**Background**

A firm that hires out camera and survey equipment wants a large multirotor drone to carry its customers' cameras and sensors. Different crews fly it every week. It is lifted by whatever is nearest, lands hard, and comes back with broken propellers.

The maker is a small machine shop that buys its electronic modules ready-made. It cannot work carbon fibre.

**Goals**

- Carry a 3 kg payload, up to 120 mm wide, 240 mm long and 88 mm high, looking straight down through an opening at least 40 mm wide.
- Hover for 18 minutes empty and 10 minutes with full payload.
- Stay up and steerable with full payload when any one motor stops.
- Hold position unaided, and land by itself if the radio link is lost.
- Let a crew change the batteries in two minutes without tools, and a propeller in five minutes with one spanner.

**Constraints**

- Volume: 100 a year.
- Price to the hire firm: about €9,000, so parts and labour should stay under €4,500. Tooling: no more than €6,000 in all.
- It travels assembled on a van shelf: no more than 1,650 mm across in any direction, propellers included, and 350 mm high.
- Mass ready to fly, without payload: no more than 8.5 kg.
- It must survive being lifted, without payload, by the end of one arm, and a 5 g landing with full payload.
- It works in dry weather from hard ground and short grass.
- Payload mounts clamp to the camera trade's 15 mm rods at 60 mm centres. The payload needs battery voltage at 3 A and a shutter signal.

---

**What the drone has to lift**

I aim at 6.6 kg ready to fly. Metal arms may bring it nearer 7.5 kg, so I size everything for 7.5 kg, or 10.5 kg with payload. That is 103 N, or 12.9 N a rotor if there are eight.

The other cases are a 74 N lift at one arm's end and a 5 g landing, when the payload weighs 3 × 5 × 9.81 = 147 N.

**How many rotors survive a dead motor**

Four rotors cannot stay level when one stops. Six, turning alternately, can balance roll, pitch and yaw only with the rotor opposite the dead one at zero thrust. That rotor can then correct in one direction only, however large the propellers.

Eight have room to spare. With 22 N available from each, four run at 22 N, the one opposite the dead motor at 18 N and that one's two neighbours at 9 N. This is 124 N, with all three axes balanced, against 103 N needed. With all eight running, 176 N gives a thrust ratio of 1.7.

The motors stand on a 1,100 mm circle. Neighbouring axes are 421 mm apart, so 381 mm propellers leave 40 mm between tips and measure 1,481 mm overall.

**Torque and battery charge**

A 381 mm disc covers 0.114 m². At 12.9 N its ideal power is 12.9^1.5 / √(2 × 1.225 × 0.114) = 88 W. At an assumed 45% overall efficiency, eight rotors draw 1,560 W, or 70 A at 22.2 V. Ten minutes takes 11.7 Ah. Empty, I allow 45 A, so 18 minutes takes 13.5 Ah. Two 8 Ah packs in parallel hold 16 Ah.

At 22 N I estimate 325 W at the shaft at about 6,200 rpm, or 0.5 N m. The chosen motor gives 0.46 N m continuously and 0.7 N m at peak, so full thrust is for bursts. Hover with payload needs about 0.5 × 12.9 / 22 = 0.29 N m. The propeller sits directly on the motor, with no reducer.

**Payload between the batteries, not below them**

Long legs with the payload slung underneath are the obvious layout, but hire crews break legs. Stacking the packs above the payload would also add the 74 mm depth of their bays to a 316 mm aircraft, and miss the 350 mm limit.

I stand one pack on its edge on each side of the payload, inside a low box that is also the undercarriage. Two 15 mm rails at 60 mm centres run through the box and carry the payload tray. The camera looks down through the 45 mm between them.

Two folded aluminium bays, 73 mm deep inside, hold the packs and act as girders. Four posts hang them from the hub, and they carry the end panels, which carry the rails. The thin deck carries only electronics and the arm saddles, which merely steady four of the arms.

**Arms that can be picked up**

Folding arms would pack smaller, but the van takes the drone assembled, so hinges would add cost and play for nothing. Carbon tube is out, because the shop cannot work it. Each arm is a 22 × 0.8 mm tube in 7075-T6.

Lifted at the motor, the tube bends most at the face of the outer hub clamp: 74 N × 466 mm / 272 mm³ = 127 MPa, against a yield of about 500 MPa. The hub clamps are 30 mm apart, so the outer one takes 74 × 500 / 30 = 1,230 N, or about 620 N in each of its two M3 bolts. In class 8.8 these bear about 2,900 N, which leaves 2,280 N for tightening.

One clamp half serves all 64 places on the arms. That repetition, and one arm design used eight times, is my main answer to the cost target.

**A rotor that comes apart with one spanner**

Stator and magnet ring are bought as a set. The shop makes the base, bell, shaft and adapter around them. Two 624 bearings sit against shoulders in the base, preloaded by a wave washer. Thrust passes from bell to shaft to lower bearing through two circlips.

Three pins drive the beech propeller and key the washer above it, so drag cannot turn the nut in either direction. A 12 mm spanner frees the M6 nut. The propeller sits 26 mm above the upper bearing, and the bearings are only 12.5 mm apart, so a sideways knock at the hub reaches the upper one about threefold. That is the price of a low motor, and it stays open: the knock of a breaking propeller must be worked out against the bearing's static rating, and the bearings set further apart if it is too much.

**Processes for a hundred a year**

A moulded body would use up the tooling money. The box is instead 2 mm phenolic sheet, routed with tabs and notches and screwed to tapped aluminium blocks. Hub and motor plates are laser-cut 6061. Round fittings are turned; saddles, battery drawers and brackets are printed in PA12, which needs no tool. Only the vacuum-formed ASA cover and the rubber feet need moulds, both simple.

**240 amps and a compass**

With all motors at their 30 A peak, each pack gives 120 A. Its plus lead has a 125 A fuse, and its plug and socket are rated at 150 A. Heavy leads run along the deck to a central distribution board, which feeds eight 40 A speed controllers, each through its own 40 A fuse on the board. Without these, the two main fuses would let 250 A into a shorted controller, enough to set its thin leads alight. Three phase leads run inside each arm through 12 mm end bushes. The board also feeds the payload socket in the deck with 3 A and the shutter signal.

The flight controller sits on foam under the cover. The satellite antenna with its compass stands on a mast, about 170 mm above the distribution board.

**Building and servicing it**

The hub is stacked upside down on its 32 bolts. Arms are finished on the bench, slid in and pinned, and the hub is tightened. The deck is wired on the bench and screwed under the hub. Then come side and end panels, payload rails, flight controller, cover, drawers and propellers, and last the battery plugs.

In the field, each drawer slides out once its battery plug is pulled and two thumb screws are undone. Changing a payload means removing four rail screws. Changing a whole arm is a bench job, because its hub pin is pressed in flush.

**Check against the brief**

- 3 kg payload: met; each rail sees about 44 MPa at 5 g, and yields at about 240 MPa.
- Payload space: 120 × 240 × 88 mm fits at rest, but a payload of that full width and height has only about 0.3 mm below the post screws' heads. Whether it knocks against them on its dampers is to be tested; if so, the deck must be raised.
- View down: met, 45 mm against 40 mm.
- Rods, payload power and signal: met, 15 mm at 60 mm centres, and 3 A through a 15 A socket.
- Hover: 18 minutes uses 84% of the charge, and 10 minutes loaded uses 73%. To be tested.
- One motor stopped: thrust suffices, 124 N against 103 N. The four hardest-worked motors then need about 0.42 N m of their continuous 0.46 N m, so their heat is to be tested; control to be tested.
- Position hold and landing on lost link: to be tested.
- Battery and propeller changes: no tools and one spanner, as asked; times to be tested.
- Size: met, 1,481 mm across (limit 1,650 mm) and 316 mm high (limit 350 mm).
- Mass: 6.6 kg aimed at, perhaps 7.5 kg; to be weighed.
- Lift by one arm: tube and bolts hold; the hub plates need a proof load.
- 5 g landing: to be tested. The drone rests on two rear feet and the bare front rim, leaning 1.4° forward. The tray clamps clear the ground by about 4 mm, and by an estimated 1.6 mm at 5 g.
- Hard ground and short grass: to be tested. A stone more than about 4 mm high under the tray would touch, and the front rim will wear. Front feet, not in the model yet, must cure both.
- 100 a year: suits these processes; shop hours to be tested.
- Cost and tooling: not costed; due before release, against €4,500 and €6,000. Repeated parts, flat sheet and printed brackets serve both.

One electrical need is missed. There are no diodes between the packs, so they must be equally charged when plugged in. Sooner or later a crew will pair a full pack with a flat one, which can catch fire, so each plus lead needs an ideal diode before release. The model has none. Still to be worked out are a diode that carries 120 A, how it sheds its heat, and where it goes, as only 39 mm of deck lies between fuse holder and socket.

The small fuses on the distribution board must also break a dead short fed by two full packs. That is to be tested before release.

design.py (build123d, millimetres) builds the pieces and their assembly, and ends with product, the parts list, where each made piece names the folder of its shop programs. Its other words: bodies: what moves as one, the first standing still; joins: how the copies of a body hold; joints: a tree, each at 0 in the pose drawn; flexible: thin and springy; cables: drawn only; order: each copy with the way it comes from, and how far; show: about six seconds of the product at work; in_place: wound, tied or threaded where it sits; carries: the load of its use; yearly: how many are made in a year; spec: the ratings, loads, sizes and flows of such a product; drives: what moves each axis; tools: tool points with their payload; balances: it walks, flies, swims or balances. Part 1 of 3:

FILE: design.py
"""Camera octocopter: eight direct-drive rotors on tube arms, over a box undercarriage with a battery drawer on each side of the payload bay."""
import math

from build123d import *


# ---------------------------------------------------------------- sizes
M2, M2_CORE, M2_CLEAR = 2, 1.6, 2.4
M3, M3_CORE, M3_CLEAR, M4, M4_CORE, M4_CLEAR, M6, M6_CORE = 3, 2.5, 3.4, 4, 3.3, 4.5, 6, 5
PLATE_T = 2
M4_WASHER = (9, 4.3, 0.8)  # outside, bore, thickness
CLINCH_D = 4.2  # shank of an M3 self-clinching nut
LEAD_IN, BOND, PIN_GRIP, DRILL_POINT = 0.3, 0.04, 0.02, 118

# Shroud
RIM_Z, DECK_Z = 10, 130
SHROUD_L, RIM_W, DECK_W = 430, 308, 272
INNER_Y = SHROUD_L / 2 - PLATE_T
DECK_UNDER = DECK_Z - PLATE_T
LEAN = math.degrees(math.atan2((RIM_W - DECK_W) / 2, DECK_Z - RIM_Z))
SIDE_H = 121
TAB_W, TAB_PLAY, RELIEF_D = 16, 0.1, 3
PLATE_TAB_AT, DECK_END_TAB_X, DECK_PLATE_TAB_Y = 58, 46, 80
BLOCK, BLOCK_L, BLOCK_STAGGER = 10, 16, 4
CORNER_BLOCKS_AT, DECK_BLOCK_X = (24, 92), 26
FRONT_WINDOWS = ((0, 44, 16, 14), (0, 27, 7, 11), (118, 19, 9, 9), (118, 50, 5, 5), (92, 73, 4, 4), (46, 35, 14, 6))  # x, z, width, height
REAR_WINDOWS = ((0, 27, 16, 24), (0, 49, 44, 11), (36, 47, 8, 8), (64, 19, 20, 10), (99, 19, 8, 11), (126, 19, 6, 9), (96, 45, 8, 9), (121, 45, 7, 10))
SIDE_SLOT, SIDE_SLOT_PITCH, SIDE_SLOTS, SIDE_SLOT_AT = (6, 12), 32, 13, 11
WEAVE_PITCH, WEAVE_FROM, WEAVE_ROWS, SEAM_W, SEAM_DEPTH = 26, 11, 4, 1, 0.25  # the seams of the panels' basket weave, routed as grooves

# Rails: 15 mm camera rods at 60 mm centres (lightweight support standard)
RAIL_D, RAIL_BORE, RAIL_X = 15, 13, 30
PAYLOAD_Z = 21
PLUG_D, PLUG_L, PLUG_FLANGE = RAIL_BORE - 0.1, 13, 1
RAIL_L = 2 * (INNER_Y - PLUG_FLANGE)
FOOT_D, FOOT_W, FOOT_R, FOOT_GRIP = 2 * PAYLOAD_Z, 16, 6, 0.8
BUMPER_Z = 61
BUMPER_D, BUMPER_RIM, BUMPER_H, BUMPER_FLAT, BUMPER_DOME_R, BUMPER_SEAT, BUMPER_BORE = 48, 5, 13, 12, 36, 8, 8

# Payload tray; over it the bay is clear for a camera or sensor 120 wide, 240 long and 88 high
RAIL_CLAMP_W, RAIL_CLAMP_H, RAIL_BOLT_Y, RAIL_CLAMP_AT = 28, 11, 10.5, 40
TRAY_BOLT_L = 20  # the bolts end inside the clamps' tapped caps, so that nothing under the tray meets the ground
PAYLOAD_TRAY, LENS_WINDOW, DAMPER_GRID = (110, 96), (46, 64), (90, 44)
PAYLOAD_TRAY_Z = PAYLOAD_Z + RAIL_CLAMP_H

# Battery bays: two hat-section girders that hang from the hub posts and carry the end panels
PACK_W, PACK_L, PACK_H, PACK_X, PACK_PAD_T = 45, 165, 64, 92, 3  # each pack stands on its edge
BAY_W, BAY_Z, BAY_T, BAY_BEND_R, BAY_END_GAP = 58, 55, 1, 1, 3  # inside width, top of the floor, sheet
BAY_L, BAY_H = 2 * (INNER_Y - BAY_END_GAP), DECK_UNDER - BAY_Z
BAY_FLANGE_X, BAY_HOLE_X, BAY_SCREW_Y = 41, 36, 135
BAY_EAR_X, BAY_EAR_Z, LATCH_Z, BAY_SCREW_Z = 43, (3, 33), 9, 25  # heights above the floor
TRUSS_PITCH, TRUSS_BAYS, TRUSS_Z, TRUSS_BAR, TRUSS_CORNER = 50, 8, (5, 69), 8, 4
FLOOR_WINDOW, FLOOR_WINDOWS, FLOOR_PITCH = (40, 90), 4, 100
HATCH_PLAY = 0.5  # the hatches are open up to the deck
DECK_WINDOW, DECK_WINDOW_Y = (48, 72), 106  # they let the packs' heat out

# Battery trays, the drawers of the bays
TRAY_PLAY, TRAY_WALL, TRAY_SKID, TRAY_SKID_W, TRAY_LEAD_IN = 0.4, 1.6, 2, 3.5, 2
TRAY_W, TRAY_FLOOR, TRAY_ROOM = BAY_W - 2 * TRAY_PLAY, TRAY_SKID + TRAY_WALL, PACK_L + 2 * PACK_PAD_T
TRAY_SIDE_H, STOP_H, STOP_T, GUSSET_L, TRAY_WINDOW = 12, 30, 2.5, 25, (38, 105)
DOOR_T, DOOR_LAP, DOOR_EAR_D, THUMB_L = 2.5, 3, 14, 10
HANDLE_W, HANDLE_OUT, HANDLE_BAR = 44, 22, 4
PACK_Z, PACK_PAD = BAY_Z + TRAY_FLOOR, (44, 22)
STRAP_W, STRAP_T, STRAP_SLOT_W, STRAP_Y = 25, 1.2, 3, 45

# Main plugs and fuses, on the rear of the deck
SOCKET_X, SOCKET_Z, SOCKET_W, SOCKET_H, SOCKET_EARS, SOCKET_POLES = 11, 160, 16, 31, 40, 15  # QS8 panel socket
SOCKET_FLANGE, SOCKET_DEPTH, SOCKET_PLAY, POWER_PLUG_L = 3, 14, 0.5, 28
BRACKET_T, BRACKET_W, BRACKET_H, BRACKET_FOOT, BRACKET_TONGUE, BRACKET_SCREW_Y = 3, 50, 56, (70, 24), 12, 180
PLUS, MINUS = 1, -1  # plus is the upper pole of a socket
PACK_LEAD_Z, PACK_LEAD_PITCH = PACK_Z + 52, 9
FUSE_X, FUSE_Y, FUSE_W, FUSE_L, FUSE_H, FUSE_TERMINAL = 17.5, 125, 20, 46, 24, 14  # holder for a MIDI fuse (ISO 8820-5 SF30)
FUSE_EARS, FUSE_EAR_T = 54, 3
OUTLET_Y, OUTLET_W, OUTLET_H, OUTLET_EARS, OUTLET_DEPTH = -135, 7, 16, 24, 10  # XT30 (2+2) panel socket for the payload

# Hub and arms
ARMS = 8
ARM_ANGLES = [360 / ARMS * (k + 0.5) for k in range(ARMS)]
MOTOR_R = 1100 / 2
TUBE_D, TUBE_WALL, TUBE_FROM = 22, 0.8, 44
BUSH_BORE, BUSH_L, BUSH_FLANGE = 12, 4, 1
CLAMP_W, CLAMP_H, CLAMP_T, CLAMP_GAP, BOLT_Y, CLAMP_LEAD = 35, 16.5, 8, 1, 14.5, 0.5
HUB_CLAMPS_R = (50, 80)  # the inner one
POD_SPAN = 44
POD_CLAMPS_R = (MOTOR_R - POD_SPAN / 2, MOTOR_R + POD_SPAN / 2)
CLAMPS_R = HUB_CLAMPS_R + POD_CLAMPS_R
TUBE_TO = POD_CLAMPS_R[1] + CLAMP_T / 2
DOWEL_D, DOWEL_L, DOWEL_PLAY, DOWELS_R = 3, 8, 0.1, (HUB_CLAMPS_R[0], POD_CLAMPS_R[0])  # pressed flush with the clamp
HUB_DOWEL_L = DOWEL_L + PLATE_T  # pressed flush with the upper hub plate
POST_D, HUB_POST_H, HUB_POST_AT, POST_TAP = 8, 22, PACK_X - BAY_HOLE_X, 7.5
HUB_Z = DECK_Z + HUB_POST_H
ARM_Z = HUB_Z + PLATE_T + CLAMP_H
UPPER_Z = ARM_Z + CLAMP_H
TOP_Z = UPPER_Z + PLATE_T
HUB_OUTLINE, HUB_CORNER = (85, 96, 46), 6  # half width, half length, corner cut
HUB_WELL_D, CABLE_HOLE_R, HARNESS_Y = 80, 66, -28
CABLE_HOLE_ANGLES = (90, 135, 315)  # receiver and radio, antenna, lamp
LIGHT_HOLE_ANGLES, LIGHT_HOLE_D = (0, 45, 180, 225), 14
GROMMET, BIG_GROMMET, GROMMET_LIP = (6, 10, 12), (26, 32, 35), 3  # bore, panel hole, outside
RADIO_HOLE = (37, 138)  # in the deck, left and right

# Cover and mast
COVER_CROWN, COVER_SKIRT, COVER_DRAFT, COVER_T, COVER_GAP = (66, 88, 33), 5, 0.5, 1.55, 0.3
COVER_POST_H, COVER_POSTS = 16, (50, 120)
MAST_AT, MAST_LUG_D, MAST_D, MAST_L = (-96, 60), 18, 4, 104
MAST_FOOT_D, MAST_FOOT_BASE, MAST_NECK_D, MAST_FOOT_H, MAST_FOOT_TAP, MAST_FOOT_DRILL = 14, 5, 8, 22, 7.5, 9
MAST_SOCKET, MAST_SOCKET_D = 9, 4.1
SEAT_D, SEAT_H, SEAT_RIM, SEAT_NECK_H, SEAT_SOCKET = 22, 11, 1.5, 5, 8
ANTENNA_D, ANTENNA_RIM, ANTENNA_H = 50, 3, 7
KEY_D, KEY_L, KEY_R, MAST_PIN_D, MAST_PIN_PLAY = 2, 6, 5, 1.5, 0.05  # a key pin and two cross pins keep the compass facing forward
FOOT_PIN_Z, SEAT_PIN_Z, ANTENNA_SCREW_R, ANTENNA_FLOOR, ANTENNA_COUNTERBORE = 17.5, 3, 7, 3, 4.4
MAST_Z = TOP_Z + MAST_FOOT_H - MAST_SOCKET
SEAT_Z = MAST_Z + MAST_L - SEAT_SOCKET
ANTENNA_Z = SEAT_Z + SEAT_H
MAST_PINS_Z = (TOP_Z + FOOT_PIN_Z, SEAT_Z + SEAT_PIN_Z)

# Motor; heights from the top of its plate
MOTOR_Z = TOP_Z
MOTOR_PLATE = ((27, 19), (10, 23))
MOTOR_PCD, MOTOR_PLATE_BORE = 25, 10  # four M3 on 25 mm, the usual 41 mm outrunner pattern
MOTOR_D, BASE_D, BASE_T, BASE_CHAMFER = 46, 44, 4.5, 1
BEARING_BORE, BEARING_D, BEARING_W, BEARING_SHOULDER_D, BALL_D, BALL_PCD = 4, 13, 5, 11, 2.4, 8.5  # 624-2Z
BEARING_SEAT_D, SHAFT_D = BEARING_D + 0.01, BEARING_BORE - 0.006  # 13 H7 with retaining compound, and 4 g5: both slide in by hand
STATOR_D, STATOR_BORE, STATOR_L, STATOR_Z, STATOR_SEAT_D, TEETH, COIL_END = 41, 17, 10, 7.5, 20, 24, 2
STATOR_TOP = STATOR_Z + STATOR_L
VENT_R, VENT_W, BASE_VENT_ARC, BELL_VENT_ARC = 16.5, 6, 36, 16
BASE_VENT_ANGLES, PLATE_VENT_ANGLES, BELL_VENT_ANGLES = (90, 180, 270), range(0, 360, 90), range(30, 360, 60)
LEAD_NOTCH_W, LEAD_NOTCH_FROM, LEAD_OUT_R, LEAD_OUT_Z = 12, 12.5, 18, 2.6
RING_Z, RING_TOP, RING_BORE, MAGNETS, MAGNET_W, AIR_GAP = 5, 22, 44.2, 22, 4.6, 0.25
BELL_UNDER, BELL_BOSS_D, BELL_BAND_TOP, BELL_TOP, BELL_FLAT_D = 20.5, 6.4, 26, 29, 26
# A coiled wave washer lifts the bell with 10 N, the way the thrust pulls: it preloads both bearings in any gap from 0.6 to 1.25.
WAVE_BORE, WAVE_H, WAVE_FREE = 4.1, 0.8, 1.4  # fitted and free height
WAVE_TURNS, WAVES, WAVE_T = 4, 2.5, 0.14  # turns, crest to crest; waves a turn; strip
BELL_BOSS_Z = STATOR_TOP + WAVE_H
GRUB_Z, GRUB_L, GRUB_TAP_R, GRUB_WAY_D, GRUB_GROOVE_D, GRUB_GROOVE_W = 24, 5, 9, 3.2, 3.4, 3.4
SHAFT_FROM, SHAFT_TO, CLIP_GROOVE_D, CLIP_T, CLIP_PLAY = -2, 33, 3.2, 0.6, 0.05  # DIN 6799 grooves
CLIPS_Z = (-CLIP_T, BELL_TOP)  # under the lower bearing and on the bell; the thrust passes from one to the other
CLIP_GROOVES = ((-CLIP_T, CLIP_PLAY), (BELL_TOP - CLIP_PLAY, BELL_TOP + CLIP_T))
ADAPTER_D, ADAPTER_H, ADAPTER_PCD, ADAPTER_FLOOR, ADAPTER_COUNTERBORE, ADAPTER_PILOT = 24, 7, 16, 3.5, 6, 5
CLIP_RECESS_D, CLIP_RECESS_H = 8, 1
ADAPTER_SCREW_ANGLES, DRIVE_PIN_ANGLES = (60, 180, 300), (0, 120, 240)
DRIVE_PIN_D, DRIVE_PIN_L = 2.5, 18  # flush with the adapter's underside, through the propeller and into its washer
WASHER_D, WASHER_T, WASHER_BORE = 22, 1.5, 6.2
LOCK_D, LOCK_BORE, LOCK_T, LOCK_FREE = 10, 6.4, 0.7, 0.9  # serrated conical spring washer, drawn up flat
NUT_D, NUT_H, NUT_BAND, NUT_TIP_D, NUT_FLANK_R = 13.5, 19, 4, 2.4, 28
NUT_AF, NUT_ENGAGED, NUT_TAP, NUT_DRILL = 12, 7, 9, 11  # hexagon for a 12 mm spanner, 2 N m
PELLET_D, PELLET_Z, PELLET_GRIP = 2.5, 3.5, 0.08  # nylon pellet that the stud's thread cuts into

# Propeller, 15 x 5 inch
PROP_D, PROP_PITCH, PROP_HUB_T, PROP_BORE, PROP_PIN_HOLE = 381, 127, 10, 6.1, 2.7
BLADE_STEEPEST, BLADE_SINK = 13.5, 0.5
BLADE = (  # radius, width, height of the edges, crown of the back, share of the blade angle
    (0, 28, 12, 0, 0), (10, 27, 11.4, 0, 0), (20, 23, 8, 0.5, 0.2), (32, 23, 3.8, 1.8, 0.7), (46, 27, 1.5, 2.5, 0.95),
    (62, 31, 1, 2.4, 1), (85, 32, 1, 2.1, 1), (110, 30, 1, 1.8, 1), (135, 26, 1, 1.5, 1), (158, 21, 1, 1.2, 1),
    (175, 16, 1, 0.9, 1), (185, 11, 1, 0.7, 1), (PROP_D / 2, 6, 1.1, 0.4, 1))
BLADE_ANGLES = (5, 100, 140, 170, 55, 50, 155, 160)
PROP_Z = BELL_TOP + ADAPTER_H
WASHER_Z = PROP_Z + PROP_HUB_T
NUT_Z = WASHER_Z + WASHER_T + LOCK_T
STUD_TOP = NUT_Z + NUT_ENGAGED - BELL_TOP
STUD_THREAD = NUT_ENGAGED + 2.5

# Arm saddles; plan of the near right one, from the point of the deck under its arm
SADDLE_R, SADDLE_WALL, SADDLE_H, SADDLE_CORNER = 190, 2, 56, 5
SADDLE_ARM = ARM_ANGLES[6]
SADDLE_FOOT = ((-56, 5), (-17, -33), (24, -24), (40, 2), (32, 25), (-48, 25))
SADDLE_CROWN = ((-41, 3), (-14, -26), (19, -19), (29, 1), (24, 19), (-36, 19))
SADDLE_TOP_Z, SADDLE_FALL = 39, (0.3, -0.2)  # height on the arm's line; fall toward +x and +y
SADDLE_RIBS_Z, SADDLE_RIB_GAP, SADDLE_RIB_DEPTH = (9, 17, 25, 33, 41), 1.4, 0.8
SADDLE_RIBS_X, SADDLE_SEAM_W = (-44, -34, -24), 3
SADDLE_SCREWS, SADDLE_BOSS_D, SADDLE_PILOT, SADDLE_BOSS_H = ((-34, 9), (22, 9), (2, -19)), 9, 2.3, 14
CRADLE_R, TIE_AT, TIE_W, TIE_T = TUBE_D / 2 + 2.5, 10, 4.8, 1.2

# Status lamp on the near right side arm
LAMP_ARM, LAMP_R, LAMP_W, LAMP_H, LAMP_T, LAMP_BACK = ARM_ANGLES[7], 372, 24, 27, 6, 17
HOLDER_RIM, HOLDER_FROM, HOLDER_LIP, HOLDER_MOUTH = 1.6, 3, 4, 9
LEAD_TIES_R, LEAD_TIE_W, LAMP_LEAD_D = (155, 222, 290), 2.5, 2

# Electrics
BOARD_FLATS, BOARD_T, BOARD_HOLE_R, BOARD_HOLE_D, SPACER_H = 104, 2, 50, 3.2, 8
BOARD_Z = DECK_Z + SPACER_H
BOARD_TOP = BOARD_Z + BOARD_T
BOARD_PAD_R, BOARD_PAD_Y, BOARD_SIGNAL_R, BOARD_HEADER_Y = 45.5, 9, 48, -23
BATTERY_PADS, OUTLET_PAD, OUTLET_PITCH = {PLUS: (5, -8), MINUS: (5, 8)}, (22, -23), 4.6
BATTERY_LEAD_HOLE_D, ESC_LEAD_HOLE_D, OUTLET_HOLE_D = 4.4, 3, 1.15
ESC_FUSE, ESC_FUSE_R = (10, 3, 3), 37  # on the board, inboard of each speed controller's plus pad
ESC_FROM, ESC_L, ESC_W, ESC_BODY_H, ESC_H, ESC_IN_Z, ESC_OUT_Z, ESC_OUT_Y, BULLET_L = 66, 48, 25, 7.5, 10, 5.5, 3.5, 6, 4
ESC_TIE_R, ESC_TIE_SLOT = ESC_FROM + ESC_L / 2, (5, 3)
FC_W, FC_L, FC_H, FC_PAD_T, FC_Y = 50, 38, 12, 3, 10
FC_PORT_Z = TOP_Z + FC_PAD_T + FC_H / 2
FC_PORTS = ((-FC_W / 2, 10, 180), (FC_W / 2, -10, 0), (-8, FC_L / 2, 90), (8, FC_L / 2, 90))  # antenna, lamp, receiver, radio: x, y, facing
SIGNAL_PLUG_W, HARNESS_PLUG_W, PLUG_H, PLUG_IN, PLUG_OUT, PLUG_GRIP = 8.75, 16.25, 4.15, 3.7, 2, 0.02  # JST GH housings, 6 and 12 ways
THROTTLE_PLUG, HEADER_DEPTH, HEADER_WALL, KEY_RIB = (3.75, 2.4), 4.25, 0.5, 0.8  # JST GH, 2 ways
RADIO_W, RADIO_H, RADIO_T, RADIO_AT = 40, 18, 12, (72, 38)
RECEIVER_W, RECEIVER_H, RECEIVER_T, RECEIVER_AT = 32, 20, 9, (-70, 40)
BATTERY_WIRE_D, ESC_WIRE_D, PHASE_WIRE_D, PHASE_PITCH = 6.5, 3.2, 3, 3.3  # 8, 14 and 16 AWG silicone

UP = (Align.CENTER, Align.CENTER, Align.MIN)
DOWN = (Align.CENTER, Align.CENTER, Align.MAX)


# ---------------------------------------------------------------- layout
def polar(r, angle):
    return r * math.cos(math.radians(angle)), r * math.sin(math.radians(angle))


def on_arm(angle, r=0, y=0, z=0):
    """A place on an arm: x along the tube, z up from its axis."""
    return Rot(0, 0, angle) * Pos(r, y, ARM_Z + z)


def point_of(d):
    """Length of a drill's point."""
    return d / 2 / math.tan(math.radians(DRILL_POINT / 2))


def grid(x, y):
    """Four places, mirrored about both axes."""
    return [(i * x, j * y) for i in (-1, 1) for j in (-1, 1)]


def cut_corners(half_w, half_l, cut, inset=0):
    """Corners of a rectangle with its four corners cut off at 45 degrees, drawn in by inset."""
    w, l, c = half_w - inset, half_l - inset, cut - inset * (2 - math.sqrt(2))
    half = [(w, c - l), (w, l - c), (w - c, l), (c - w, l)]
    return half + [(-x, -y) for x, y in half]


FLIP = Rot(180, 0, 0)
HALF_TURNS = (Rot(0, 0, 0), Rot(0, 0, 180))
DIAGONALS = (45, 135, 225, 315)
HUB_BOLTS = [(on_arm(a, r, y).position.X, on_arm(a, r, y).position.Y) for a in ARM_ANGLES for r in HUB_CLAMPS_R for y in (-BOLT_Y, BOLT_Y)]
HUB_DOWELS = [polar(DOWELS_R[0], a) for a in ARM_ANGLES]
HUB_POSTS = grid(HUB_POST_AT, HUB_POST_AT)
BOARD_HOLES = [polar(BOARD_HOLE_R, a) for a in DIAGONALS]
COVER_SCREWS = [(i * COVER_POSTS[0] / 2, j * COVER_POSTS[1] / 2) for i in (-1, 1) for j in (-1, 1)]
HUB_GROMMETS = [polar(CABLE_HOLE_R, a) for a in CABLE_HOLE_ANGLES]
DECK_GROMMETS = [(i * RADIO_HOLE[0], RADIO_HOLE[1]) for i in (-1, 1)]
ANTENNA_SCREWS = [(-ANTENNA_SCREW_R, 0), (ANTENNA_SCREW_R, 0)]
MOTOR_SCREWS = [polar(MOTOR_PCD / 2, a) for a in DIAGONALS]
ADAPTER_SCREWS = [polar(ADAPTER_PCD / 2, a) for a in ADAPTER_SCREW_ANGLES]
DRIVE_PINS = [polar(ADAPTER_PCD / 2, a) for a in DRIVE_PIN_ANGLES]
RAILS, BUMPERS = [[(x, z) for x in (-RAIL_X, RAIL_X)] for z in (PAYLOAD_Z, BUMPER_Z)]
RAIL_CLAMPS = grid(RAIL_X, RAIL_CLAMP_AT)
TRAY_BOLTS = [(x + dx, y) for x, y in RAIL_CLAMPS for dx in (-RAIL_BOLT_Y, RAIL_BOLT_Y)]
DAMPERS = grid(DAMPER_GRID[0] / 2, DAMPER_GRID[1] / 2)
PACKS_X = (-PACK_X, PACK_X)
BAY_HOLES_X = [x + dx for x in PACKS_X for dx in (-BAY_HOLE_X, BAY_HOLE_X)]
BAY_DECK_HOLES = [(x, y) for x in BAY_HOLES_X for y in (-BAY_SCREW_Y, BAY_SCREW_Y)]
BAY_END_HOLES, LATCH_HOLES = [[(x, BAY_Z + z) for x in BAY_HOLES_X] for z in (BAY_SCREW_Z, LATCH_Z)]
SOCKET_SCREWS = [(x, SOCKET_Z + dz) for x, dz in grid(SOCKET_X, SOCKET_EARS / 2)]
FUSE_SCREWS = [(x, FUSE_Y + dy) for x, dy in grid(FUSE_X, FUSE_EARS / 2)]
OUTLET_SCREWS = [(x, OUTLET_Y) for x in (-OUTLET_EARS / 2, OUTLET_EARS / 2)]
SADDLE_X, SADDLE_Y = polar(SADDLE_R, SADDLE_ARM)
SADDLE_HOLES = [(turn * hand * (SADDLE_X + x), turn * (SADDLE_Y + y)) for hand in (1, -1) for turn in (1, -1) for x, y in SADDLE_SCREWS]
DECK_HALF = DECK_W / 2 - PLATE_T / math.cos(math.radians(LEAN)) - TAB_PLAY


def up_side(along, inward=0):
    """x and z of a point that lies so far up the right side panel, and so far in from its outer face."""
    s, c = math.sin(math.radians(LEAN)), math.cos(math.radians(LEAN))
    return RIM_W / 2 - along * s - inward * c, RIM_Z + along * c - inward * s


# Holes that both end panels have for the corner and deck blocks, as x and z
CORNER_HOLES = [(i * x, z) for i in (1, -1) for x, z in (up_side(at - BLOCK_STAGGER, PLATE_T + BLOCK / 2) for at in CORNER_BLOCKS_AT)]
DECK_BLOCK_HOLES = [(i * (DECK_BLOCK_X - BLOCK_STAGGER), DECK_UNDER - BLOCK / 2) for i in (-1, 1)]
SIDE_HOLES = [(i * (INNER_Y - BLOCK / 2), at + BLOCK_STAGGER) for i in (1, -1) for at in CORNER_BLOCKS_AT]
FRONT_DECK_HOLES, REAR_DECK_HOLES = [[(i * (DECK_BLOCK_X + BLOCK_STAGGER), end * (INNER_Y - BLOCK / 2)) for i in (-1, 1)] for end in (-1, 1)]
BRACKET_HOLES = REAR_DECK_HOLES + [(0, BRACKET_SCREW_Y)]


# ---------------------------------------------------------------- shared features
def turned(*points):
    """A half section (radius, height), to revolve about z."""
    with BuildSketch(Plane.XZ) as section:
        with BuildLine():
            Polyline(*points, close=True)
        make_face()
    return section.sketch


def notch(depth):
    """The notch for a tab, in an edge that runs along x, with a relief for the cutter in each corner."""
    half, relief = TAB_W / 2 + TAB_PLAY, RELIEF_D / 2
    with BuildSketch() as cut:
        Rectangle(2 * half, 2 * depth)
        with Locations((relief - half, -depth), (half - relief, -depth)):
            Circle(relief)
    return cut.sketch


def tab_reliefs():
    """Reliefs for the cutter at both roots of a tab that stands on an edge along x."""
    with BuildSketch() as cut:
        with GridLocations(TAB_W + RELIEF_D, 0, 2, 1):
            Circle(RELIEF_D / 2)
    return cut.sketch


def windows(rows):
    """Round-cornered windows (x, y, width, height), left and right."""
    with BuildSketch() as cut:
        for x, y, w, h in rows:
            with Locations(*{(x, y), (-x, y)}):
                if w == h:
                    Circle(w / 2)
                else:
                    RectangleRounded(w, h, min(w, h) / 3)
    return cut.sketch


def seam_lines(width, rim):
    """The seams of a panel's weave, as pairs of ends; each runs out past the panel's edge."""
    columns, top = round(width / WEAVE_PITCH / 2 - 0.5), rim + SIDE_H + SEAM_W
    upright = [((x, rim - SEAM_W), (x, top)) for x in ((k + 0.5) * WEAVE_PITCH for k in range(-columns, columns))]
    level = [((-width / 2 - SEAM_W, y), (width / 2 + SEAM_W, y)) for y in (rim + WEAVE_FROM + k * WEAVE_PITCH for k in range(WEAVE_ROWS))]
    return upright + level


END_SEAMS, SIDE_SEAMS = seam_lines(RIM_W, RIM_Z), seam_lines(SHROUD_L, 0)


def seams(lines):
    with BuildSketch(Plane.XY.offset(PLATE_T)) as cut:
        for (x0, y0), (x1, y1) in lines:
            with Locations(((x0 + x1) / 2, (y0 + y1) / 2)):
                Rectangle(x1 - x0 + SEAM_W, y1 - y0 + SEAM_W)
    return cut.sketch


# ---------------------------------------------------------------- arms and hub
def make_arm_tube():
    with BuildPart() as tube:
        with BuildSketch(Plane.YZ):
            Circle(TUBE_D / 2)
            Circle(TUBE_D / 2 - TUBE_WALL, mode=Mode.SUBTRACT)
        extrude(amount=TUBE_TO - TUBE_FROM)
        with Locations(*[(r - TUBE_FROM, 0, 0) for r in DOWELS_R]):
            Cylinder((DOWEL_D + DOWEL_PLAY) / 2, TUBE_D, align=UP, mode=Mode.SUBTRACT)
    return tube.part


def split_clamp(bore, width, height, bolt_y, dowel=0, bolt_hole=M3_CLEAR):
    """Half of a tube clamp, lying flat. It stops short of the tube's middle, so that the bolts squeeze the tube."""
    with BuildPart() as half:
        with BuildSketch():
            with Locations((0, CLAMP_GAP / 2)):
                Rectangle(width, height - CLAMP_GAP / 2, align=(Align.CENTER, Align.MIN))
            Circle(bore / 2, mode=Mode.SUBTRACT)
        extrude(amount=CLAMP_T / 2, both=True)
        mouth = half.edges().filter_by(Axis.Z).group_by(Axis.Y)[0].sort_by(Axis.X)[1:3]
        chamfer(mouth, CLAMP_LEAD)
        with BuildSketch(Plane.XZ):
            with GridLocations(2 * bolt_y, 0, 2, 1):
                Circle(bolt_hole / 2)
            if dowel:
                Circle(dowel / 2)
        extrude(amount=-height, mode=Mode.SUBTRACT)
        if dowel:
            with Locations(Plane.ZX.offset(height)):
                Cone(dowel / 2, dowel / 2 + LEAD_IN, LEAD_IN, align=DOWN, mode=Mode.SUBTRACT)
    return half.part


def make_clamp_half():
    return split_clamp(TUBE_D, CLAMP_W, CLAMP_H, BOLT_Y, DOWEL_D - PIN_GRIP)


def make_rail_clamp_half():
    return split_clamp(RAIL_D, RAIL_CLAMP_W, RAIL_CLAMP_H, RAIL_BOLT_Y)


def make_rail_clamp_cap():
    """It closes a rail clamp from below, and is tapped for the tray's bolts."""
    return split_clamp(RAIL_D, RAIL_CLAMP_W, RAIL_CLAMP_H, RAIL_BOLT_Y, bolt_hole=M3)


def make_lower_hub_plate():
    with BuildPart() as plate:
        with BuildSketch() as outline:
            Polygon(*cut_corners(*HUB_OUTLINE), align=None)
            fillet(outline.vertices(), HUB_CORNER)
        extrude(amount=PLATE_T)
        Hole(HUB_WELL_D / 2)
        with Locations(*HUB_POSTS):
            Hole(M3_CLEAR / 2)
        with Locations(*HUB_BOLTS):
            Hole(CLINCH_D / 2)
    return plate.part


def make_upper_hub_plate():
    with BuildPart() as plate:
        with BuildSketch() as outline:
            Polygon(*cut_corners(*HUB_OUTLINE), align=None)
            fillet(outline.vertices(), HUB_CORNER)
            with Locations(Pos(*MAST_AT) * Rot(0, 0, -45) * Pos(MAST_LUG_D / 2, 0)):
                SlotCenterToCenter(MAST_LUG_D, MAST_LUG_D)
            fillet([v for v in outline.vertices() if 1.5 < math.dist((v.X, v.Y), MAST_AT) / (MAST_LUG_D / 2) < 2.1], 3)
        extrude(amount=PLATE_T)
        with Locations(*HUB_BOLTS, *HUB_DOWELS, *COVER_SCREWS, MAST_AT):
            Hole(M3_CLEAR / 2)
        with Locations((MAST_AT[0] + KEY_R, MAST_AT[1])):
            Hole((KEY_D + DOWEL_PLAY) / 2)
        with Locations((0, HARNESS_Y)):
            Hole(BIG_GROMMET[1] / 2)
        with Locations(*HUB_GROMMETS):
            Hole(GROMMET[1] / 2)
        with Locations(*[polar(CABLE_HOLE_R, a) for a in LIGHT_HOLE_ANGLES]):
            Hole(LIGHT_HOLE_D / 2)
    return plate.part


def post(height):
    """A round post, drilled through and tapped M3 from both ends."""
    r, e = POST_D / 2, LEAD_IN
    with BuildPart() as part:
        revolve(turned((M3 / 2, 0), (r - e, 0), (r, e), (r, height - e), (r - e, height), (M3 / 2, height), (M3 / 2, height - POST_TAP),
                       (M3_CORE / 2, height - POST_TAP), (M3_CORE / 2, POST_TAP), (M3 / 2, POST_TAP)), Axis.Z)
    return part.part


def make_hub_post():
    return post(HUB_POST_H)


def make_cover_post():
    return post(COVER_POST_H)


def cover_form(inset, below=0):
    """The cover's faceted form, drawn in by inset; its skirt runs on below the rim."""
    flare = COVER_DRAFT / COVER_SKIRT
    levels = ((COVER_GAP - below, HUB_OUTLINE, inset - below * flare), (COVER_SKIRT - inset / 2, HUB_OUTLINE, inset + COVER_DRAFT - inset / 2 * flare),
              (COVER_POST_H + COVER_T - inset, COVER_CROWN, inset / 2))
    with BuildPart() as form:
        for z, outline, drawn_in in levels:
            with BuildSketch(Plane.XY.offset(z)) as level:
                Polygon(*cut_corners(*outline, drawn_in), align=None)
                fillet(level.vertices(), HUB_CORNER - inset)
        loft(ruled=True)
    return form.part


def make_top_cover():
    with BuildPart() as cover:
        add(cover_form(0))
        add(cover_form(COVER_T, below=1), mode=Mode.SUBTRACT)
        with Locations(*COVER_SCREWS):
            Hole(M3_CLEAR / 2)
    return cover.part


def cross_hole(z):
    """The hole for one of the mast's cross pins, along x."""
    with BuildPart() as hole:
        with Locations(Plane.YZ * Pos(0, z)):
            Cylinder((MAST_PIN_D + MAST_PIN_PLAY) / 2, 2 * MAST_NECK_D)
    return hole.part


def make_mast_foot():
    r, neck, socket, e = MAST_FOOT_D / 2, MAST_NECK_D / 2, MAST_SOCKET_D / 2, LEAD_IN
    floor, drilled = MAST_FOOT_H - MAST_SOCKET, MAST_FOOT_DRILL
    with BuildPart() as foot:
        revolve(turned((M3 / 2, 0), (r - e, 0), (r, e), (r, MAST_FOOT_BASE), (neck, MAST_FOOT_BASE + r - neck), (neck, MAST_FOOT_H - e),
                       (neck - e, MAST_FOOT_H), (socket + e, MAST_FOOT_H), (socket, MAST_FOOT_H - e), (socket, floor), (0, floor - point_of(2 * socket)),
                       (0, drilled + point_of(M3_CORE)), (M3_CORE / 2, drilled), (M3_CORE / 2, MAST_FOOT_TAP), (M3 / 2, MAST_FOOT_TAP)), Axis.Z)
        add(cross_hole(FOOT_PIN_Z), mode=Mode.SUBTRACT)
        with Locations((KEY_R, 0)):
            Cylinder((KEY_D + MAST_PIN_PLAY) / 2, KEY_L - PLATE_T, align=UP, mode=Mode.SUBTRACT)
    return foot.part


def make_mast():
    with BuildPart() as rod:
        Cylinder(MAST_D / 2, MAST_L, align=UP)
        for z in MAST_PINS_Z:
            add(cross_hole(z - MAST_Z), mode=Mode.SUBTRACT)
    return rod.part


def make_antenna_seat():
    r, neck, socket, e = SEAT_D / 2, MAST_NECK_D / 2, MAST_SOCKET_D / 2, LEAD_IN
    with BuildPart() as seat:
        revolve(turned((socket + e, 0), (neck - e, 0), (neck, e), (neck, SEAT_NECK_H), (r, SEAT_H - SEAT_RIM), (r, SEAT_H), (0, SEAT_H),
                       (0, SEAT_SOCKET + point_of(2 * socket)), (socket, SEAT_SOCKET), (socket, e)), Axis.Z)
        add(cross_hole(SEAT_PIN_Z), mode=Mode.SUBTRACT)
        with Locations(*ANTENNA_SCREWS):
            Hole(M2 / 2)
    return seat.part


# ---------------------------------------------------------------- motor and propeller
def make_motor_plate():
    (x0, y0), (x1, y1) = MOTOR_PLATE
    with BuildPart() as plate:
        with BuildSketch() as outline:
            Polygon((x0, -y0), (x0, y0), (x1, y1), (-x1, y1), (-x0, y0), (-x0, -y0), (-x1, -y1), (x1, -y1), align=None)
            fillet(outline.vertices(), 3)
            add(vents(BASE_VENT_ARC, PLATE_VENT_ANGLES), mode=Mode.SUBTRACT)
        extrude(amount=PLATE_T)
        Hole(MOTOR_PLATE_BORE / 2)
        with Locations(*MOTOR_SCREWS):
            Hole(M3_CLEAR / 2)
        with GridLocations(POD_SPAN, 2 * BOLT_Y, 2, 2):
            Hole(M3_CLEAR / 2)
    return plate.part


def vents(arc, angles):
    """Kidney windows for the cooling air."""
    with BuildSketch() as cut:
        for angle in angles:
            with BuildLine(mode=Mode.PRIVATE) as path:
                CenterArc((0, 0), VENT_R, angle - arc / 2, arc)
            SlotArc(path.line.edge(), VENT_W)
    return cut.sketch


def lead_notch():
    """The way out for the phase leads, open to the rim of the base."""
    with BuildSketch() as cut:
        with Locations((LEAD_NOTCH_FROM, 0)):
            RectangleRounded(BASE_D / 3, LEAD_NOTCH_W, 3, align=(Align.MIN, Align.CENTER))
    return cut.sketch


def make_motor_base():
    seat, shoulder, neck, e = BEARING_SEAT_D / 2, BEARING_SHOULDER_D / 2, (STATOR_BORE - BOND) / 2, LEAD_IN
    with BuildPart() as base:
        revolve(turned((seat + e, 0), (BASE_D / 2 - BASE_CHAMFER, 0), (BASE_D / 2, BASE_CHAMFER), (BASE_D / 2, BASE_T), (STATOR_SEAT_D / 2, BASE_T),
                       (STATOR_SEAT_D / 2, STATOR_Z), (neck, STATOR_Z), (neck, STATOR_TOP - e), (neck - e, STATOR_TOP), (seat + e, STATOR_TOP),
                       (seat, STATOR_TOP - e), (seat, STATOR_TOP - BEARING_W), (shoulder, STATOR_TOP - BEARING_W), (shoulder, BEARING_W),
                       (seat, BEARING_W), (seat, e)), Axis.Z)
        extrude(vents(BASE_VENT_ARC, BASE_VENT_ANGLES), BASE_T, dir=(0, 0, 1), mode=Mode.SUBTRACT)
        extrude(lead_notch(), BASE_T, mode=Mode.SUBTRACT)
        with Locations(*MOTOR_SCREWS):
            Hole(M3 / 2)
    return base.part


def make_motor_bell():
    bore, boss, spigot, r, e = BEARING_BORE / 2, BELL_BOSS_D / 2, (RING_BORE - BOND) / 2, MOTOR_D / 2, LEAD_IN
    with BuildPart() as bell:
        revolve(turned((bore + e, BELL_BOSS_Z), (boss, BELL_BOSS_Z), (boss, BELL_UNDER), (spigot - e, BELL_UNDER), (spigot, BELL_UNDER + e),
                       (spigot, RING_TOP), (r, RING_TOP), (r, BELL_BAND_TOP), (BELL_FLAT_D / 2, BELL_TOP), (bore + e, BELL_TOP),
                       (bore, BELL_TOP - e), (bore, BELL_BOSS_Z + e)), Axis.Z)
        extrude(vents(BELL_VENT_ARC, BELL_VENT_ANGLES), BELL_TOP, dir=(0, 0, 1), mode=Mode.SUBTRACT)
        with Locations(*ADAPTER_SCREWS):
            Hole(M3 / 2)
        with Locations(Plane.YZ * Pos(0, GRUB_Z)):
            Cylinder(M3 / 2, r, align=UP, mode=Mode.SUBTRACT)
        with Locations(Plane.YZ * Pos(0, GRUB_Z, GRUB_TAP_R)):
            Cylinder(GRUB_WAY_D / 2, r, align=UP, mode=Mode.SUBTRACT)
    return bell.part


def make_motor_shaft():
    with BuildPart() as shaft:
        with Locations((0, 0, SHAFT_FROM)):
            Cylinder(SHAFT_D / 2, SHAFT_TO - SHAFT_FROM, align=UP)
        chamfer(shaft.edges().filter_by(GeomType.CIRCLE), LEAD_IN)
        for d, (low, high) in [(CLIP_GROOVE_D, groove) for groove in CLIP_GROOVES] + [(GRUB_GROOVE_D, (GRUB_Z - GRUB_GROOVE_W / 2, GRUB_Z + GRUB_GROOVE_W / 2))]:
            revolve(turned((d / 2, high), (d, high), (d, low), (d / 2, low)), Axis.Z, mode=Mode.SUBTRACT)
    return shaft.part


def make_propeller_adapter():
    pilot, r, top, e = BEARING_BORE / 2, ADAPTER_D / 2, STUD_TOP, LEAD_IN
    with BuildPart() as adapter:
        revolve(turned((CLIP_RECESS_D / 2, 0), (r - e, 0), (r, e), (r, ADAPTER_H - e), (r - e, ADAPTER_H), (M6 / 2, ADAPTER_H), (M6 / 2, top - 2 * e),
                       (M6 / 2 - 2 * e, top), (0, top), (0, ADAPTER_PILOT + point_of(BEARING_BORE)), (pilot, ADAPTER_PILOT), (pilot, CLIP_RECESS_H + e),
                       (pilot + e, CLIP_RECESS_H), (CLIP_RECESS_D / 2, CLIP_RECESS_H)), Axis.Z)
        with Locations(*[(x, y, ADAPTER_H) for x, y in ADAPTER_SCREWS]):
            CounterBoreHole(M3_CLEAR / 2, ADAPTER_COUNTERBORE / 2, ADAPTER_H - ADAPTER_FLOOR)
        with Locations(*DRIVE_PINS):
            Hole((DRIVE_PIN_D - PIN_GRIP) / 2)
    return adapter.part


def blade_section(radius, width, edge, crown, share, side):
    """The blade's section at a radius: a flat face below, a crowned back above. side is 1 for the blade along +x, -1 for the other."""
    slope = share * min(math.tan(math.radians(BLADE_STEEPEST)), PROP_PITCH / (2 * math.pi * max(radius, 1)))
    face, back = [], []
    for k in range(7):
        y = width * (k / 6 - 0.5)
        behind = 0.5 - side * y / width  # share of the chord behind the leading edge
        middle = PROP_HUB_T / 2 - share * BLADE_SINK + side * y * slope
        face.append((y, middle - edge / 2))
        back.append((y, middle + edge / 2 + crown * 3.9 * behind * (1 - behind) * (1.5 - behind)))
    with BuildSketch(Plane.YZ.offset(side * radius)) as section:
        with BuildLine():
            Polyline(back[0], face[0], face[-1], back[-1])
            Spline(*back[::-1])
        make_face()
    return section.sketch


def blades():
    """Both blades of the counterclockwise propeller, with the hub planed flat."""
    with BuildPart() as blank:
        loft([blade_section(*row, -1) for row in BLADE[:0:-1]] + [blade_section(*row, 1) for row in BLADE])
        Box(2 * PROP_D, PROP_D, PROP_HUB_T, align=UP, mode=Mode.INTERSECT)
    return blank.part


def make_propeller_ccw():
    with BuildPart() as propeller:
        add(blades())
        Hole(PROP_BORE / 2)
        with Locations(*DRIVE_PINS):
            Hole(PROP_PIN_HOLE / 2)
    return propeller.part


def make_propeller_cw():
    with BuildPart() as propeller:
        add(mirror(make_propeller_ccw(), Plane.XZ, mode=Mode.PRIVATE))
    return propeller.part


def make_propeller_washer():
    with BuildPart() as washer:
        Cylinder(WASHER_D / 2, WASHER_T, align=UP)
        Hole(WASHER_BORE / 2)
        with Locations(*DRIVE_PINS):
            Hole(PROP_PIN_HOLE / 2)
    return washer.part


def make_pointed_nut():
    r, e = NUT_D / 2, LEAD_IN
    with BuildPart() as nut:
        with BuildSketch(Plane.XZ):
            with BuildLine():
                Polyline((NUT_TIP_D / 2, NUT_H), (0, NUT_H), (0, NUT_DRILL + point_of(M6_CORE)), (M6_CORE / 2, NUT_DRILL), (M6_CORE / 2, NUT_TAP),
                         (M6 / 2, NUT_TAP), (M6 / 2, 0), (r - e, 0), (r, e), (r, NUT_BAND))
                RadiusArc((r, NUT_BAND), (NUT_TIP_D / 2, NUT_H), -NUT_FLANK_R)
            make_face()
        revolve(axis=Axis.Z)
        with BuildSketch():
            RegularPolygon(NUT_AF / 2, 6, major_radius=False)
        extrude(amount=NUT_H, mode=Mode.INTERSECT)
        with Locations(Plane.ZX * Pos(PELLET_Z, 0)):
            Cylinder(PELLET_D / 2, NUT_AF, align=UP, mode=Mode.SUBTRACT)
    return nut.part


# ---------------------------------------------------------------- shroud
def make_deck():
    with BuildPart() as deck:
        with BuildSketch():
            Rectangle(2 * DECK_HALF, 2 * INNER_Y)
            with GridLocations(2 * DECK_END_TAB_X, 0, 2, 1):
                Rectangle(TAB_W, SHROUD_L)
            with GridLocations(0, 2 * DECK_PLATE_TAB_Y, 1, 2):
                Rectangle(DECK_W, TAB_W)
            with GridLocations(2 * DECK_END_TAB_X, 2 * INNER_Y, 2, 2):
                add(tab_reliefs(), mode=Mode.SUBTRACT)
            with GridLocations(2 * DECK_HALF, 2 * DECK_PLATE_TAB_Y, 2, 2):
                add(tab_reliefs(), rotation=90, mode=Mode.SUBTRACT)
            with PolarLocations(ESC_TIE_R, ARMS, ARM_ANGLES[0]):
                with GridLocations(0, ESC_W + TIE_T, 1, 2):
                    SlotOverall(ESC_TIE_SLOT[0] + ESC_TIE_SLOT[1], ESC_TIE_SLOT[1], mode=Mode.SUBTRACT)
            with Locations((0, OUTLET_Y)):
                RectangleRounded(OUTLET_H + SOCKET_PLAY, OUTLET_W + SOCKET_PLAY, 1.5, mode=Mode.SUBTRACT)
            with Locations(*grid(PACK_X, DECK_WINDOW_Y)):
                RectangleRounded(*DECK_WINDOW, 8, mode=Mode.SUBTRACT)
        extrude(amount=PLATE_T)
        with Locations(*DECK_GROMMETS):
            Hole(GROMMET[1] / 2)
        with Locations(*HUB_POSTS, *BOARD_HOLES, *SADDLE_HOLES, *FRONT_DECK_HOLES, *BRACKET_HOLES, *BAY_DECK_HOLES, *FUSE_SCREWS, *OUTLET_SCREWS):
            Hole(M3_CLEAR / 2)
    return deck.part


def end_panel(cut_outs, m3_holes=(), m4_holes=()):
    """An end of the shroud, lying flat with its outer face up."""
    with BuildPart() as panel:
        with BuildSketch():
            Polygon((-RIM_W / 2, RIM_Z), (RIM_W / 2, RIM_Z), (DECK_W / 2, DECK_Z), (-DECK_W / 2, DECK_Z), align=None)
            with Locations((-DECK_END_TAB_X, DECK_Z), (DECK_END_TAB_X, DECK_Z)):
                add(notch(PLATE_T + TAB_PLAY), mode=Mode.SUBTRACT)
            x, z = up_side(PLATE_TAB_AT)
            with Locations(Pos(x, z) * Rot(0, 0, LEAN - 90), Pos(-x, z) * Rot(0, 0, 90 - LEAN)):
                add(notch(PLATE_T + TAB_PLAY), mode=Mode.SUBTRACT)
            for cut in cut_outs:
                add(cut, mode=Mode.SUBTRACT)
        extrude(amount=PLATE_T)
        with Locations(*CORNER_HOLES, *DECK_BLOCK_HOLES, *BAY_END_HOLES, *m3_holes):
            Hole(M3_CLEAR / 2)
        with Locations(*RAILS, *m4_holes):
            Hole(M4_CLEAR / 2)
        extrude(seams(END_SEAMS), -SEAM_DEPTH, mode=Mode.SUBTRACT)
    return panel.part


def make_front_panel():
    return end_panel([windows(FRONT_WINDOWS)], m4_holes=BUMPERS)


def make_rear_panel():
    with BuildSketch() as hatches:
        with Locations((0, DECK_UNDER)), GridLocations(2 * PACK_X, 0, 2, 1):
            RectangleRounded(BAY_W + 2 * HATCH_PLAY, 2 * (BAY_H + HATCH_PLAY), 2)
    return end_panel([windows(REAR_WINDOWS), hatches.sketch], m3_holes=LATCH_HOLES)


def make_side_panel():
    with BuildPart() as panel:
        with BuildSketch():
            Rectangle(2 * INNER_Y, SIDE_H, align=(Align.CENTER, Align.MIN))
            with Locations((0, PLATE_TAB_AT)):
                Rectangle(SHROUD_L, TAB_W)
                with GridLocations(2 * INNER_Y, 0, 2, 1):
                    add(tab_reliefs(), rotation=90, mode=Mode.SUBTRACT)
            with Locations((-DECK_PLATE_TAB_Y, SIDE_H), (DECK_PLATE_TAB_Y, SIDE_H)):
                add(notch(PLATE_T), mode=Mode.SUBTRACT)
            with Locations((0, SIDE_SLOT_AT)), GridLocations(SIDE_SLOT_PITCH, 0, SIDE_SLOTS, 1):
                SlotOverall(SIDE_SLOT[1], SIDE_SLOT[0], rotation=90, mode=Mode.SUBTRACT)
        extrude(amount=PLATE_T)
        with Locations(*SIDE_HOLES):
            Hole(M3_CLEAR / 2)
        extrude(seams(SIDE_SEAMS), -SEAM_DEPTH, mode=Mode.SUBTRACT)
    return panel.part


def make_corner_block():
    with BuildPart() as block:
        Box(BLOCK, BLOCK, BLOCK_L)
        with Locations(Plane.XZ * Pos(0, -BLOCK_STAGGER), Plane.YZ * Pos(0, BLOCK_STAGGER)):
            Cylinder(M3 / 2, BLOCK, mode=Mode.SUBTRACT)
    return block.part


def saddle_form(inset):
    """The saddle's outer form, drawn in by inset, with its top falling outward and to the front."""
    with BuildPart() as form:
        for z, corners in ((0, SADDLE_FOOT), (SADDLE_H, SADDLE_CROWN)):
            with BuildSketch(Plane.XY.offset(z)) as level:
                Polygon(*corners, align=None)
                if inset:
                    offset(amount=-inset, kind=Kind.INTERSECTION)
                fillet(level.vertices(), SADDLE_CORNER - inset)
        loft(ruled=True)
        split(bisect_by=Plane((0, 0, SADDLE_TOP_Z), z_dir=(*SADDLE_FALL, 1)).offset(-inset), keep=Keep.BOTTOM)
    return form.part


def make_right_saddle():
    across = Plane((0, 0, ARM_Z - DECK_Z), x_dir=(*polar(1, SADDLE_ARM + 90), 0), z_dir=(*polar(1, SADDLE_ARM), 0))
    with BuildPart() as room:
        add(saddle_form(SADDLE_WALL))
        with BuildSketch(across), Locations((0, SADDLE_H / 2)):
            SlotCenterToCenter(SADDLE_H, 2 * CRADLE_R, rotation=90)
        extrude(amount=SADDLE_H, both=True, mode=Mode.SUBTRACT)
        with Locations(*SADDLE_SCREWS):
            Cylinder(SADDLE_BOSS_D / 2, SADDLE_H, align=UP, mode=Mode.SUBTRACT)
    with BuildPart() as grooves:
        with Locations(*[(-SADDLE_H, 0, z) for z in SADDLE_RIBS_Z]):
            Box(2 * SADDLE_H - 2 * CRADLE_R - 8, 2 * SADDLE_H, SADDLE_RIB_GAP)
        with Locations(*[(x, 0) for x in SADDLE_RIBS_X]):
            Box(SADDLE_RIB_GAP, SADDLE_H, SADDLE_H, align=(Align.CENTER, Align.MAX, Align.MIN))
        with Locations(Rot(0, 0, SADDLE_ARM)):
            Box(SADDLE_H, SADDLE_SEAM_W, SADDLE_H, align=(Align.MIN, Align.CENTER, Align.MIN))
        add(saddle_form(SADDLE_RIB_DEPTH), mode=Mode.SUBTRACT)
    with BuildPart() as saddle:
        add(saddle_form(0))
        add(grooves.part, mode=Mode.SUBTRACT)
        add(room.part, mode=Mode.SUBTRACT)
        with BuildSketch(across), Locations((0, SADDLE_H / 2)):
            SlotCenterToCenter(SADDLE_H, TUBE_D, rotation=90)
        extrude(amount=SADDLE_H, both=True, mode=Mode.SUBTRACT)
        with BuildSketch(across.offset(TIE_AT)):  # the tie's way round the cradle
            Circle(CRADLE_R + 2 * TIE_T)
            Circle(CRADLE_R + 0.05, mode=Mode.SUBTRACT)
        extrude(amount=TIE_W / 2 + 0.6, both=True, mode=Mode.SUBTRACT)
        with Locations(*SADDLE_SCREWS):
            Cylinder(SADDLE_PILOT / 2, SADDLE_BOSS_H, align=UP, mode=Mode.SUBTRACT)
    return saddle.part


def make_left_saddle():
    with BuildPart() as saddle:
        add(mirror(make_right_saddle(), Plane.YZ, mode=Mode.PRIVATE))
    return saddle.part

def make_rail():
    with BuildPart() as rail:
        Cylinder(RAIL_D / 2, RAIL_L)
        Hole(RAIL_BORE / 2)
    return rail.part


def make_rail_plug():
    r, e = PLUG_D / 2, LEAD_IN
    with BuildPart() as plug:
        revolve(turned((M4 / 2, 0), (RAIL_D / 2, 0), (RAIL_D / 2, PLUG_FLANGE), (r, PLUG_FLANGE), (r, PLUG_L - 2 * e), (r - 2 * e, PLUG_L), (M4 / 2, PLUG_L)), Axis.Z)
    return plug.part


def make_bumper():
    with BuildPart() as bumper:
        with BuildSketch(Plane.XZ):
            with BuildLine():
                Polyline((BUMPER_FLAT / 2, BUMPER_H), (0, BUMPER_H), (0, 0), (BUMPER_D / 2, 0), (BUMPER_D / 2, BUMPER_RIM))
                RadiusArc((BUMPER_D / 2, BUMPER_RIM), (BUMPER_FLAT / 2, BUMPER_H), -BUMPER_DOME_R)
            make_face()
        revolve(axis=Axis.Z)
        with Locations((0, 0, BUMPER_H)):
            CounterBoreHole(M4_CLEAR / 2, BUMPER_BORE / 2, BUMPER_H - BUMPER_SEAT)
    return bumper.part


def make_foot():
    with BuildPart() as foot:
        Cylinder(FOOT_D / 2, FOOT_W)
        Hole((RAIL_D - FOOT_GRIP) / 2)
        rims = foot.edges().filter_by(GeomType.CIRCLE).sort_by(SortBy.RADIUS)
        chamfer(rims[:2], 1)
        fillet(foot.edges().filter_by(GeomType.CIRCLE).sort_by(SortBy.RADIUS)[-2:], FOOT_R)
    return foot.part


def make_payload_tray():
    """The payload stands on its four dampers, and looks down through the window, between the rails."""
    with BuildPart() as tray:
        with BuildSketch():
            RectangleRounded(*PAYLOAD_TRAY, 8)
            RectangleRounded(*LENS_WINDOW, 8, mode=Mode.SUBTRACT)
        extrude(amount=PLATE_T)
        with Locations(*TRAY_BOLTS):
            Hole(M3_CLEAR / 2)
        with Locations(*DAMPERS):
            Hole(GROMMET[1] / 2)
    return tray.part


def truss_windows():
    """The triangular windows of a bay's wall: x along the bay, y up from its floor."""
    nodes = [((k - TRUSS_BAYS / 2) * TRUSS_PITCH, TRUSS_Z[k % 2]) for k in range(TRUSS_BAYS + 1)]
    with BuildSketch() as cut:
        for k in range(TRUSS_BAYS - 1):
            with BuildSketch() as window:
                Polygon(*nodes[k:k + 3][::1 if k % 2 else -1], align=None)
                offset(amount=-TRUSS_BAR / 2, kind=Kind.INTERSECTION)
                fillet(window.vertices(), TRUSS_CORNER)
    return cut.sketch


def floor_windows():
    with BuildSketch() as cut:
        with GridLocations(0, FLOOR_PITCH, 1, FLOOR_WINDOWS):
            RectangleRounded(*FLOOR_WINDOW, 8)
    return cut.sketch


def sheet_section(plane, *corners):
    """The section of the bay's sheet along a bent middle line."""
    with BuildSketch(plane) as section:
        with BuildLine():
            FilletPolyline(*corners, radius=BAY_BEND_R + BAY_T / 2)
        trace(line_width=BAY_T)
    return section.sketch


def make_battery_bay():
    """z = 0 is the top of its floor. It is the same from either end and on either side."""
    wall, floor, flange, ear = (BAY_W + BAY_T) / 2, -BAY_T / 2, BAY_H - BAY_T / 2, INNER_Y - BAY_T / 2
    with BuildPart() as bay:
        hat = sheet_section(Plane.XZ, (-BAY_FLANGE_X, flange), (-wall, flange), (-wall, floor), (wall, floor), (wall, flange), (BAY_FLANGE_X, flange))
        extrude(hat, BAY_L / 2, both=True)
        for i, j in grid(1, 1):
            ear_section = sheet_section(Plane.XY.offset(BAY_EAR_Z[0]), (i * wall, j * BAY_L / 2), (i * wall, j * ear), (i * BAY_EAR_X, j * ear))
            extrude(ear_section, BAY_EAR_Z[1] - BAY_EAR_Z[0], dir=(0, 0, 1))
        with BuildSketch(Plane.YZ):
            add(truss_windows())
        extrude(amount=BAY_W, both=True, mode=Mode.SUBTRACT)
        extrude(floor_windows(), BAY_T, dir=(0, 0, -1), mode=Mode.SUBTRACT)
        with Locations(*grid(BAY_HOLE_X, HUB_POST_AT)):
            Hole(M3_CLEAR / 2)
        with Locations(*grid(BAY_HOLE_X, BAY_SCREW_Y)):
            Hole(CLINCH_D / 2)
        with BuildSketch(Plane.XZ), Locations((0, LATCH_Z), (0, BAY_SCREW_Z)), GridLocations(2 * BAY_HOLE_X, 0, 2, 1):
            Circle(CLINCH_D / 2)
        extrude(amount=INNER_Y, both=True, mode=Mode.SUBTRACT)
    return bay.part


def make_battery_tray():
    """The pack is strapped in on the bench, between two padded stops. The door, against the rear panel, sets it under the hub; the pack's leads come out over it."""
    room, stop, door, inside = TRAY_ROOM / 2, TRAY_ROOM / 2 + STOP_T, SHROUD_L / 2, TRAY_W - 2 * TRAY_WALL
    with BuildPart() as tray:
        with BuildSketch(Plane.YZ):
            Polygon((-stop, TRAY_SKID), (2 * TRAY_SKID - stop, 0), (door, 0), (door, STOP_H), (door - GUSSET_L, TRAY_SIDE_H), (stop + GUSSET_L, TRAY_SIDE_H), (stop, STOP_H), (room, STOP_H),
                    (room - GUSSET_L, TRAY_SIDE_H), (GUSSET_L - room, TRAY_SIDE_H), (-room, STOP_H), (-stop, STOP_H), align=None)
        extrude(amount=TRAY_W / 2, both=True)
        chamfer(tray.edges().filter_by(Axis.Y).group_by(Axis.Z)[0], BAY_BEND_R)
        with Locations((-TRAY_W / 2, -stop), (TRAY_W / 2, -stop)):
            Box(TRAY_LEAD_IN, TRAY_LEAD_IN, STOP_H, rotation=(0, 0, 45), align=UP, mode=Mode.SUBTRACT)
        Box(TRAY_W - 2 * TRAY_SKID_W, SHROUD_L, TRAY_SKID, align=UP, mode=Mode.SUBTRACT)
        with BuildSketch(Plane.XY.offset(TRAY_FLOOR)):
            RectangleRounded(inside, TRAY_ROOM, 2)
            with Locations((0, (stop + door) / 2)):
                RectangleRounded(inside, door - stop, 2)
        extrude(amount=STOP_H, mode=Mode.SUBTRACT)
        with BuildSketch():
            with GridLocations(PACK_W + STRAP_SLOT_W, 2 * STRAP_Y, 2, 2):
                SlotCenterToCenter(STRAP_W, STRAP_SLOT_W, rotation=90)
            with Locations((0, (stop + door) / 2)):
                RectangleRounded(*TRAY_WINDOW, 8)
        extrude(amount=TRAY_FLOOR, mode=Mode.SUBTRACT)
        with BuildSketch(Plane.XZ.offset(-door)):
            with Locations((0, (STOP_H - DOOR_LAP) / 2)):
                RectangleRounded(BAY_W + 2 * DOOR_LAP, STOP_H + DOOR_LAP, 2)
            with Locations((0, LATCH_Z)):
                SlotCenterToCenter(2 * BAY_HOLE_X, DOOR_EAR_D)
                with GridLocations(2 * BAY_HOLE_X, 0, 2, 1):
                    Circle(M3_CLEAR / 2, mode=Mode.SUBTRACT)
        extrude(amount=-DOOR_T)
        with BuildSketch(Plane.XY.offset(STOP_H - HANDLE_BAR)):
            with Locations((0, door + DOOR_T)):
                RectangleRounded(HANDLE_W, 2 * HANDLE_OUT, 2 * HANDLE_BAR)
                RectangleRounded(HANDLE_W - 2 * HANDLE_BAR, 2 * (HANDLE_OUT - HANDLE_BAR), HANDLE_BAR, mode=Mode.SUBTRACT)
                Rectangle(HANDLE_W, HANDLE_OUT, align=(Align.CENTER, Align.MAX), mode=Mode.SUBTRACT)
        extrude(amount=HANDLE_BAR)
    return tray.part


def make_socket_bracket():
    """It stands on the deck, with y = 0 at the rear edge; the sockets are screwed to it from inside, ready wired."""
    edge = SHROUD_L / 2
    with BuildPart() as bracket:
        with BuildSketch():
            with Locations((0, -BRACKET_FOOT[1] / 2)):
                RectangleRounded(*BRACKET_FOOT, 3)
            with Locations((0, BRACKET_SCREW_Y - edge + BRACKET_TONGUE / 2)):
                SlotCenterToCenter(BRACKET_TONGUE, BRACKET_TONGUE, rotation=90)
            with Locations(*[(x, y - edge) for x, y in BRACKET_HOLES]):
                Circle(M3_CLEAR / 2, mode=Mode.SUBTRACT)
        extrude(amount=BRACKET_T)
        with BuildSketch(Plane.XZ):
            Rectangle(BRACKET_W, BRACKET_H, align=(Align.CENTER, Align.MIN))
            with Locations((0, SOCKET_Z - DECK_Z)), GridLocations(2 * SOCKET_X, 0, 2, 1):
                add(power_section(SOCKET_W, SOCKET_H, -SOCKET_PLAY), mode=Mode.SUBTRACT)
            with Locations(*[(x, z - DECK_Z) for x, z in SOCKET_SCREWS]):
                Circle(M3_CLEAR / 2, mode=Mode.SUBTRACT)
        extrude(amount=BRACKET_T)
        for x in (-BRACKET_W / 2, BRACKET_W / 2 - BRACKET_T):
            with BuildSketch(Plane.YZ.offset(x)):
                Polygon((-BRACKET_FOOT[1], BRACKET_T), (-BRACKET_T, BRACKET_T), (-BRACKET_T, BRACKET_H), align=None)
            extrude(amount=BRACKET_T)
    return bracket.part


def foam_pad(width, length, thickness):
    with BuildPart() as pad:
        with BuildSketch():
            RectangleRounded(width, length, 3)
        extrude(amount=thickness)
    return pad.part


def make_battery_pad():
    return foam_pad(*PACK_PAD, PACK_PAD_T)
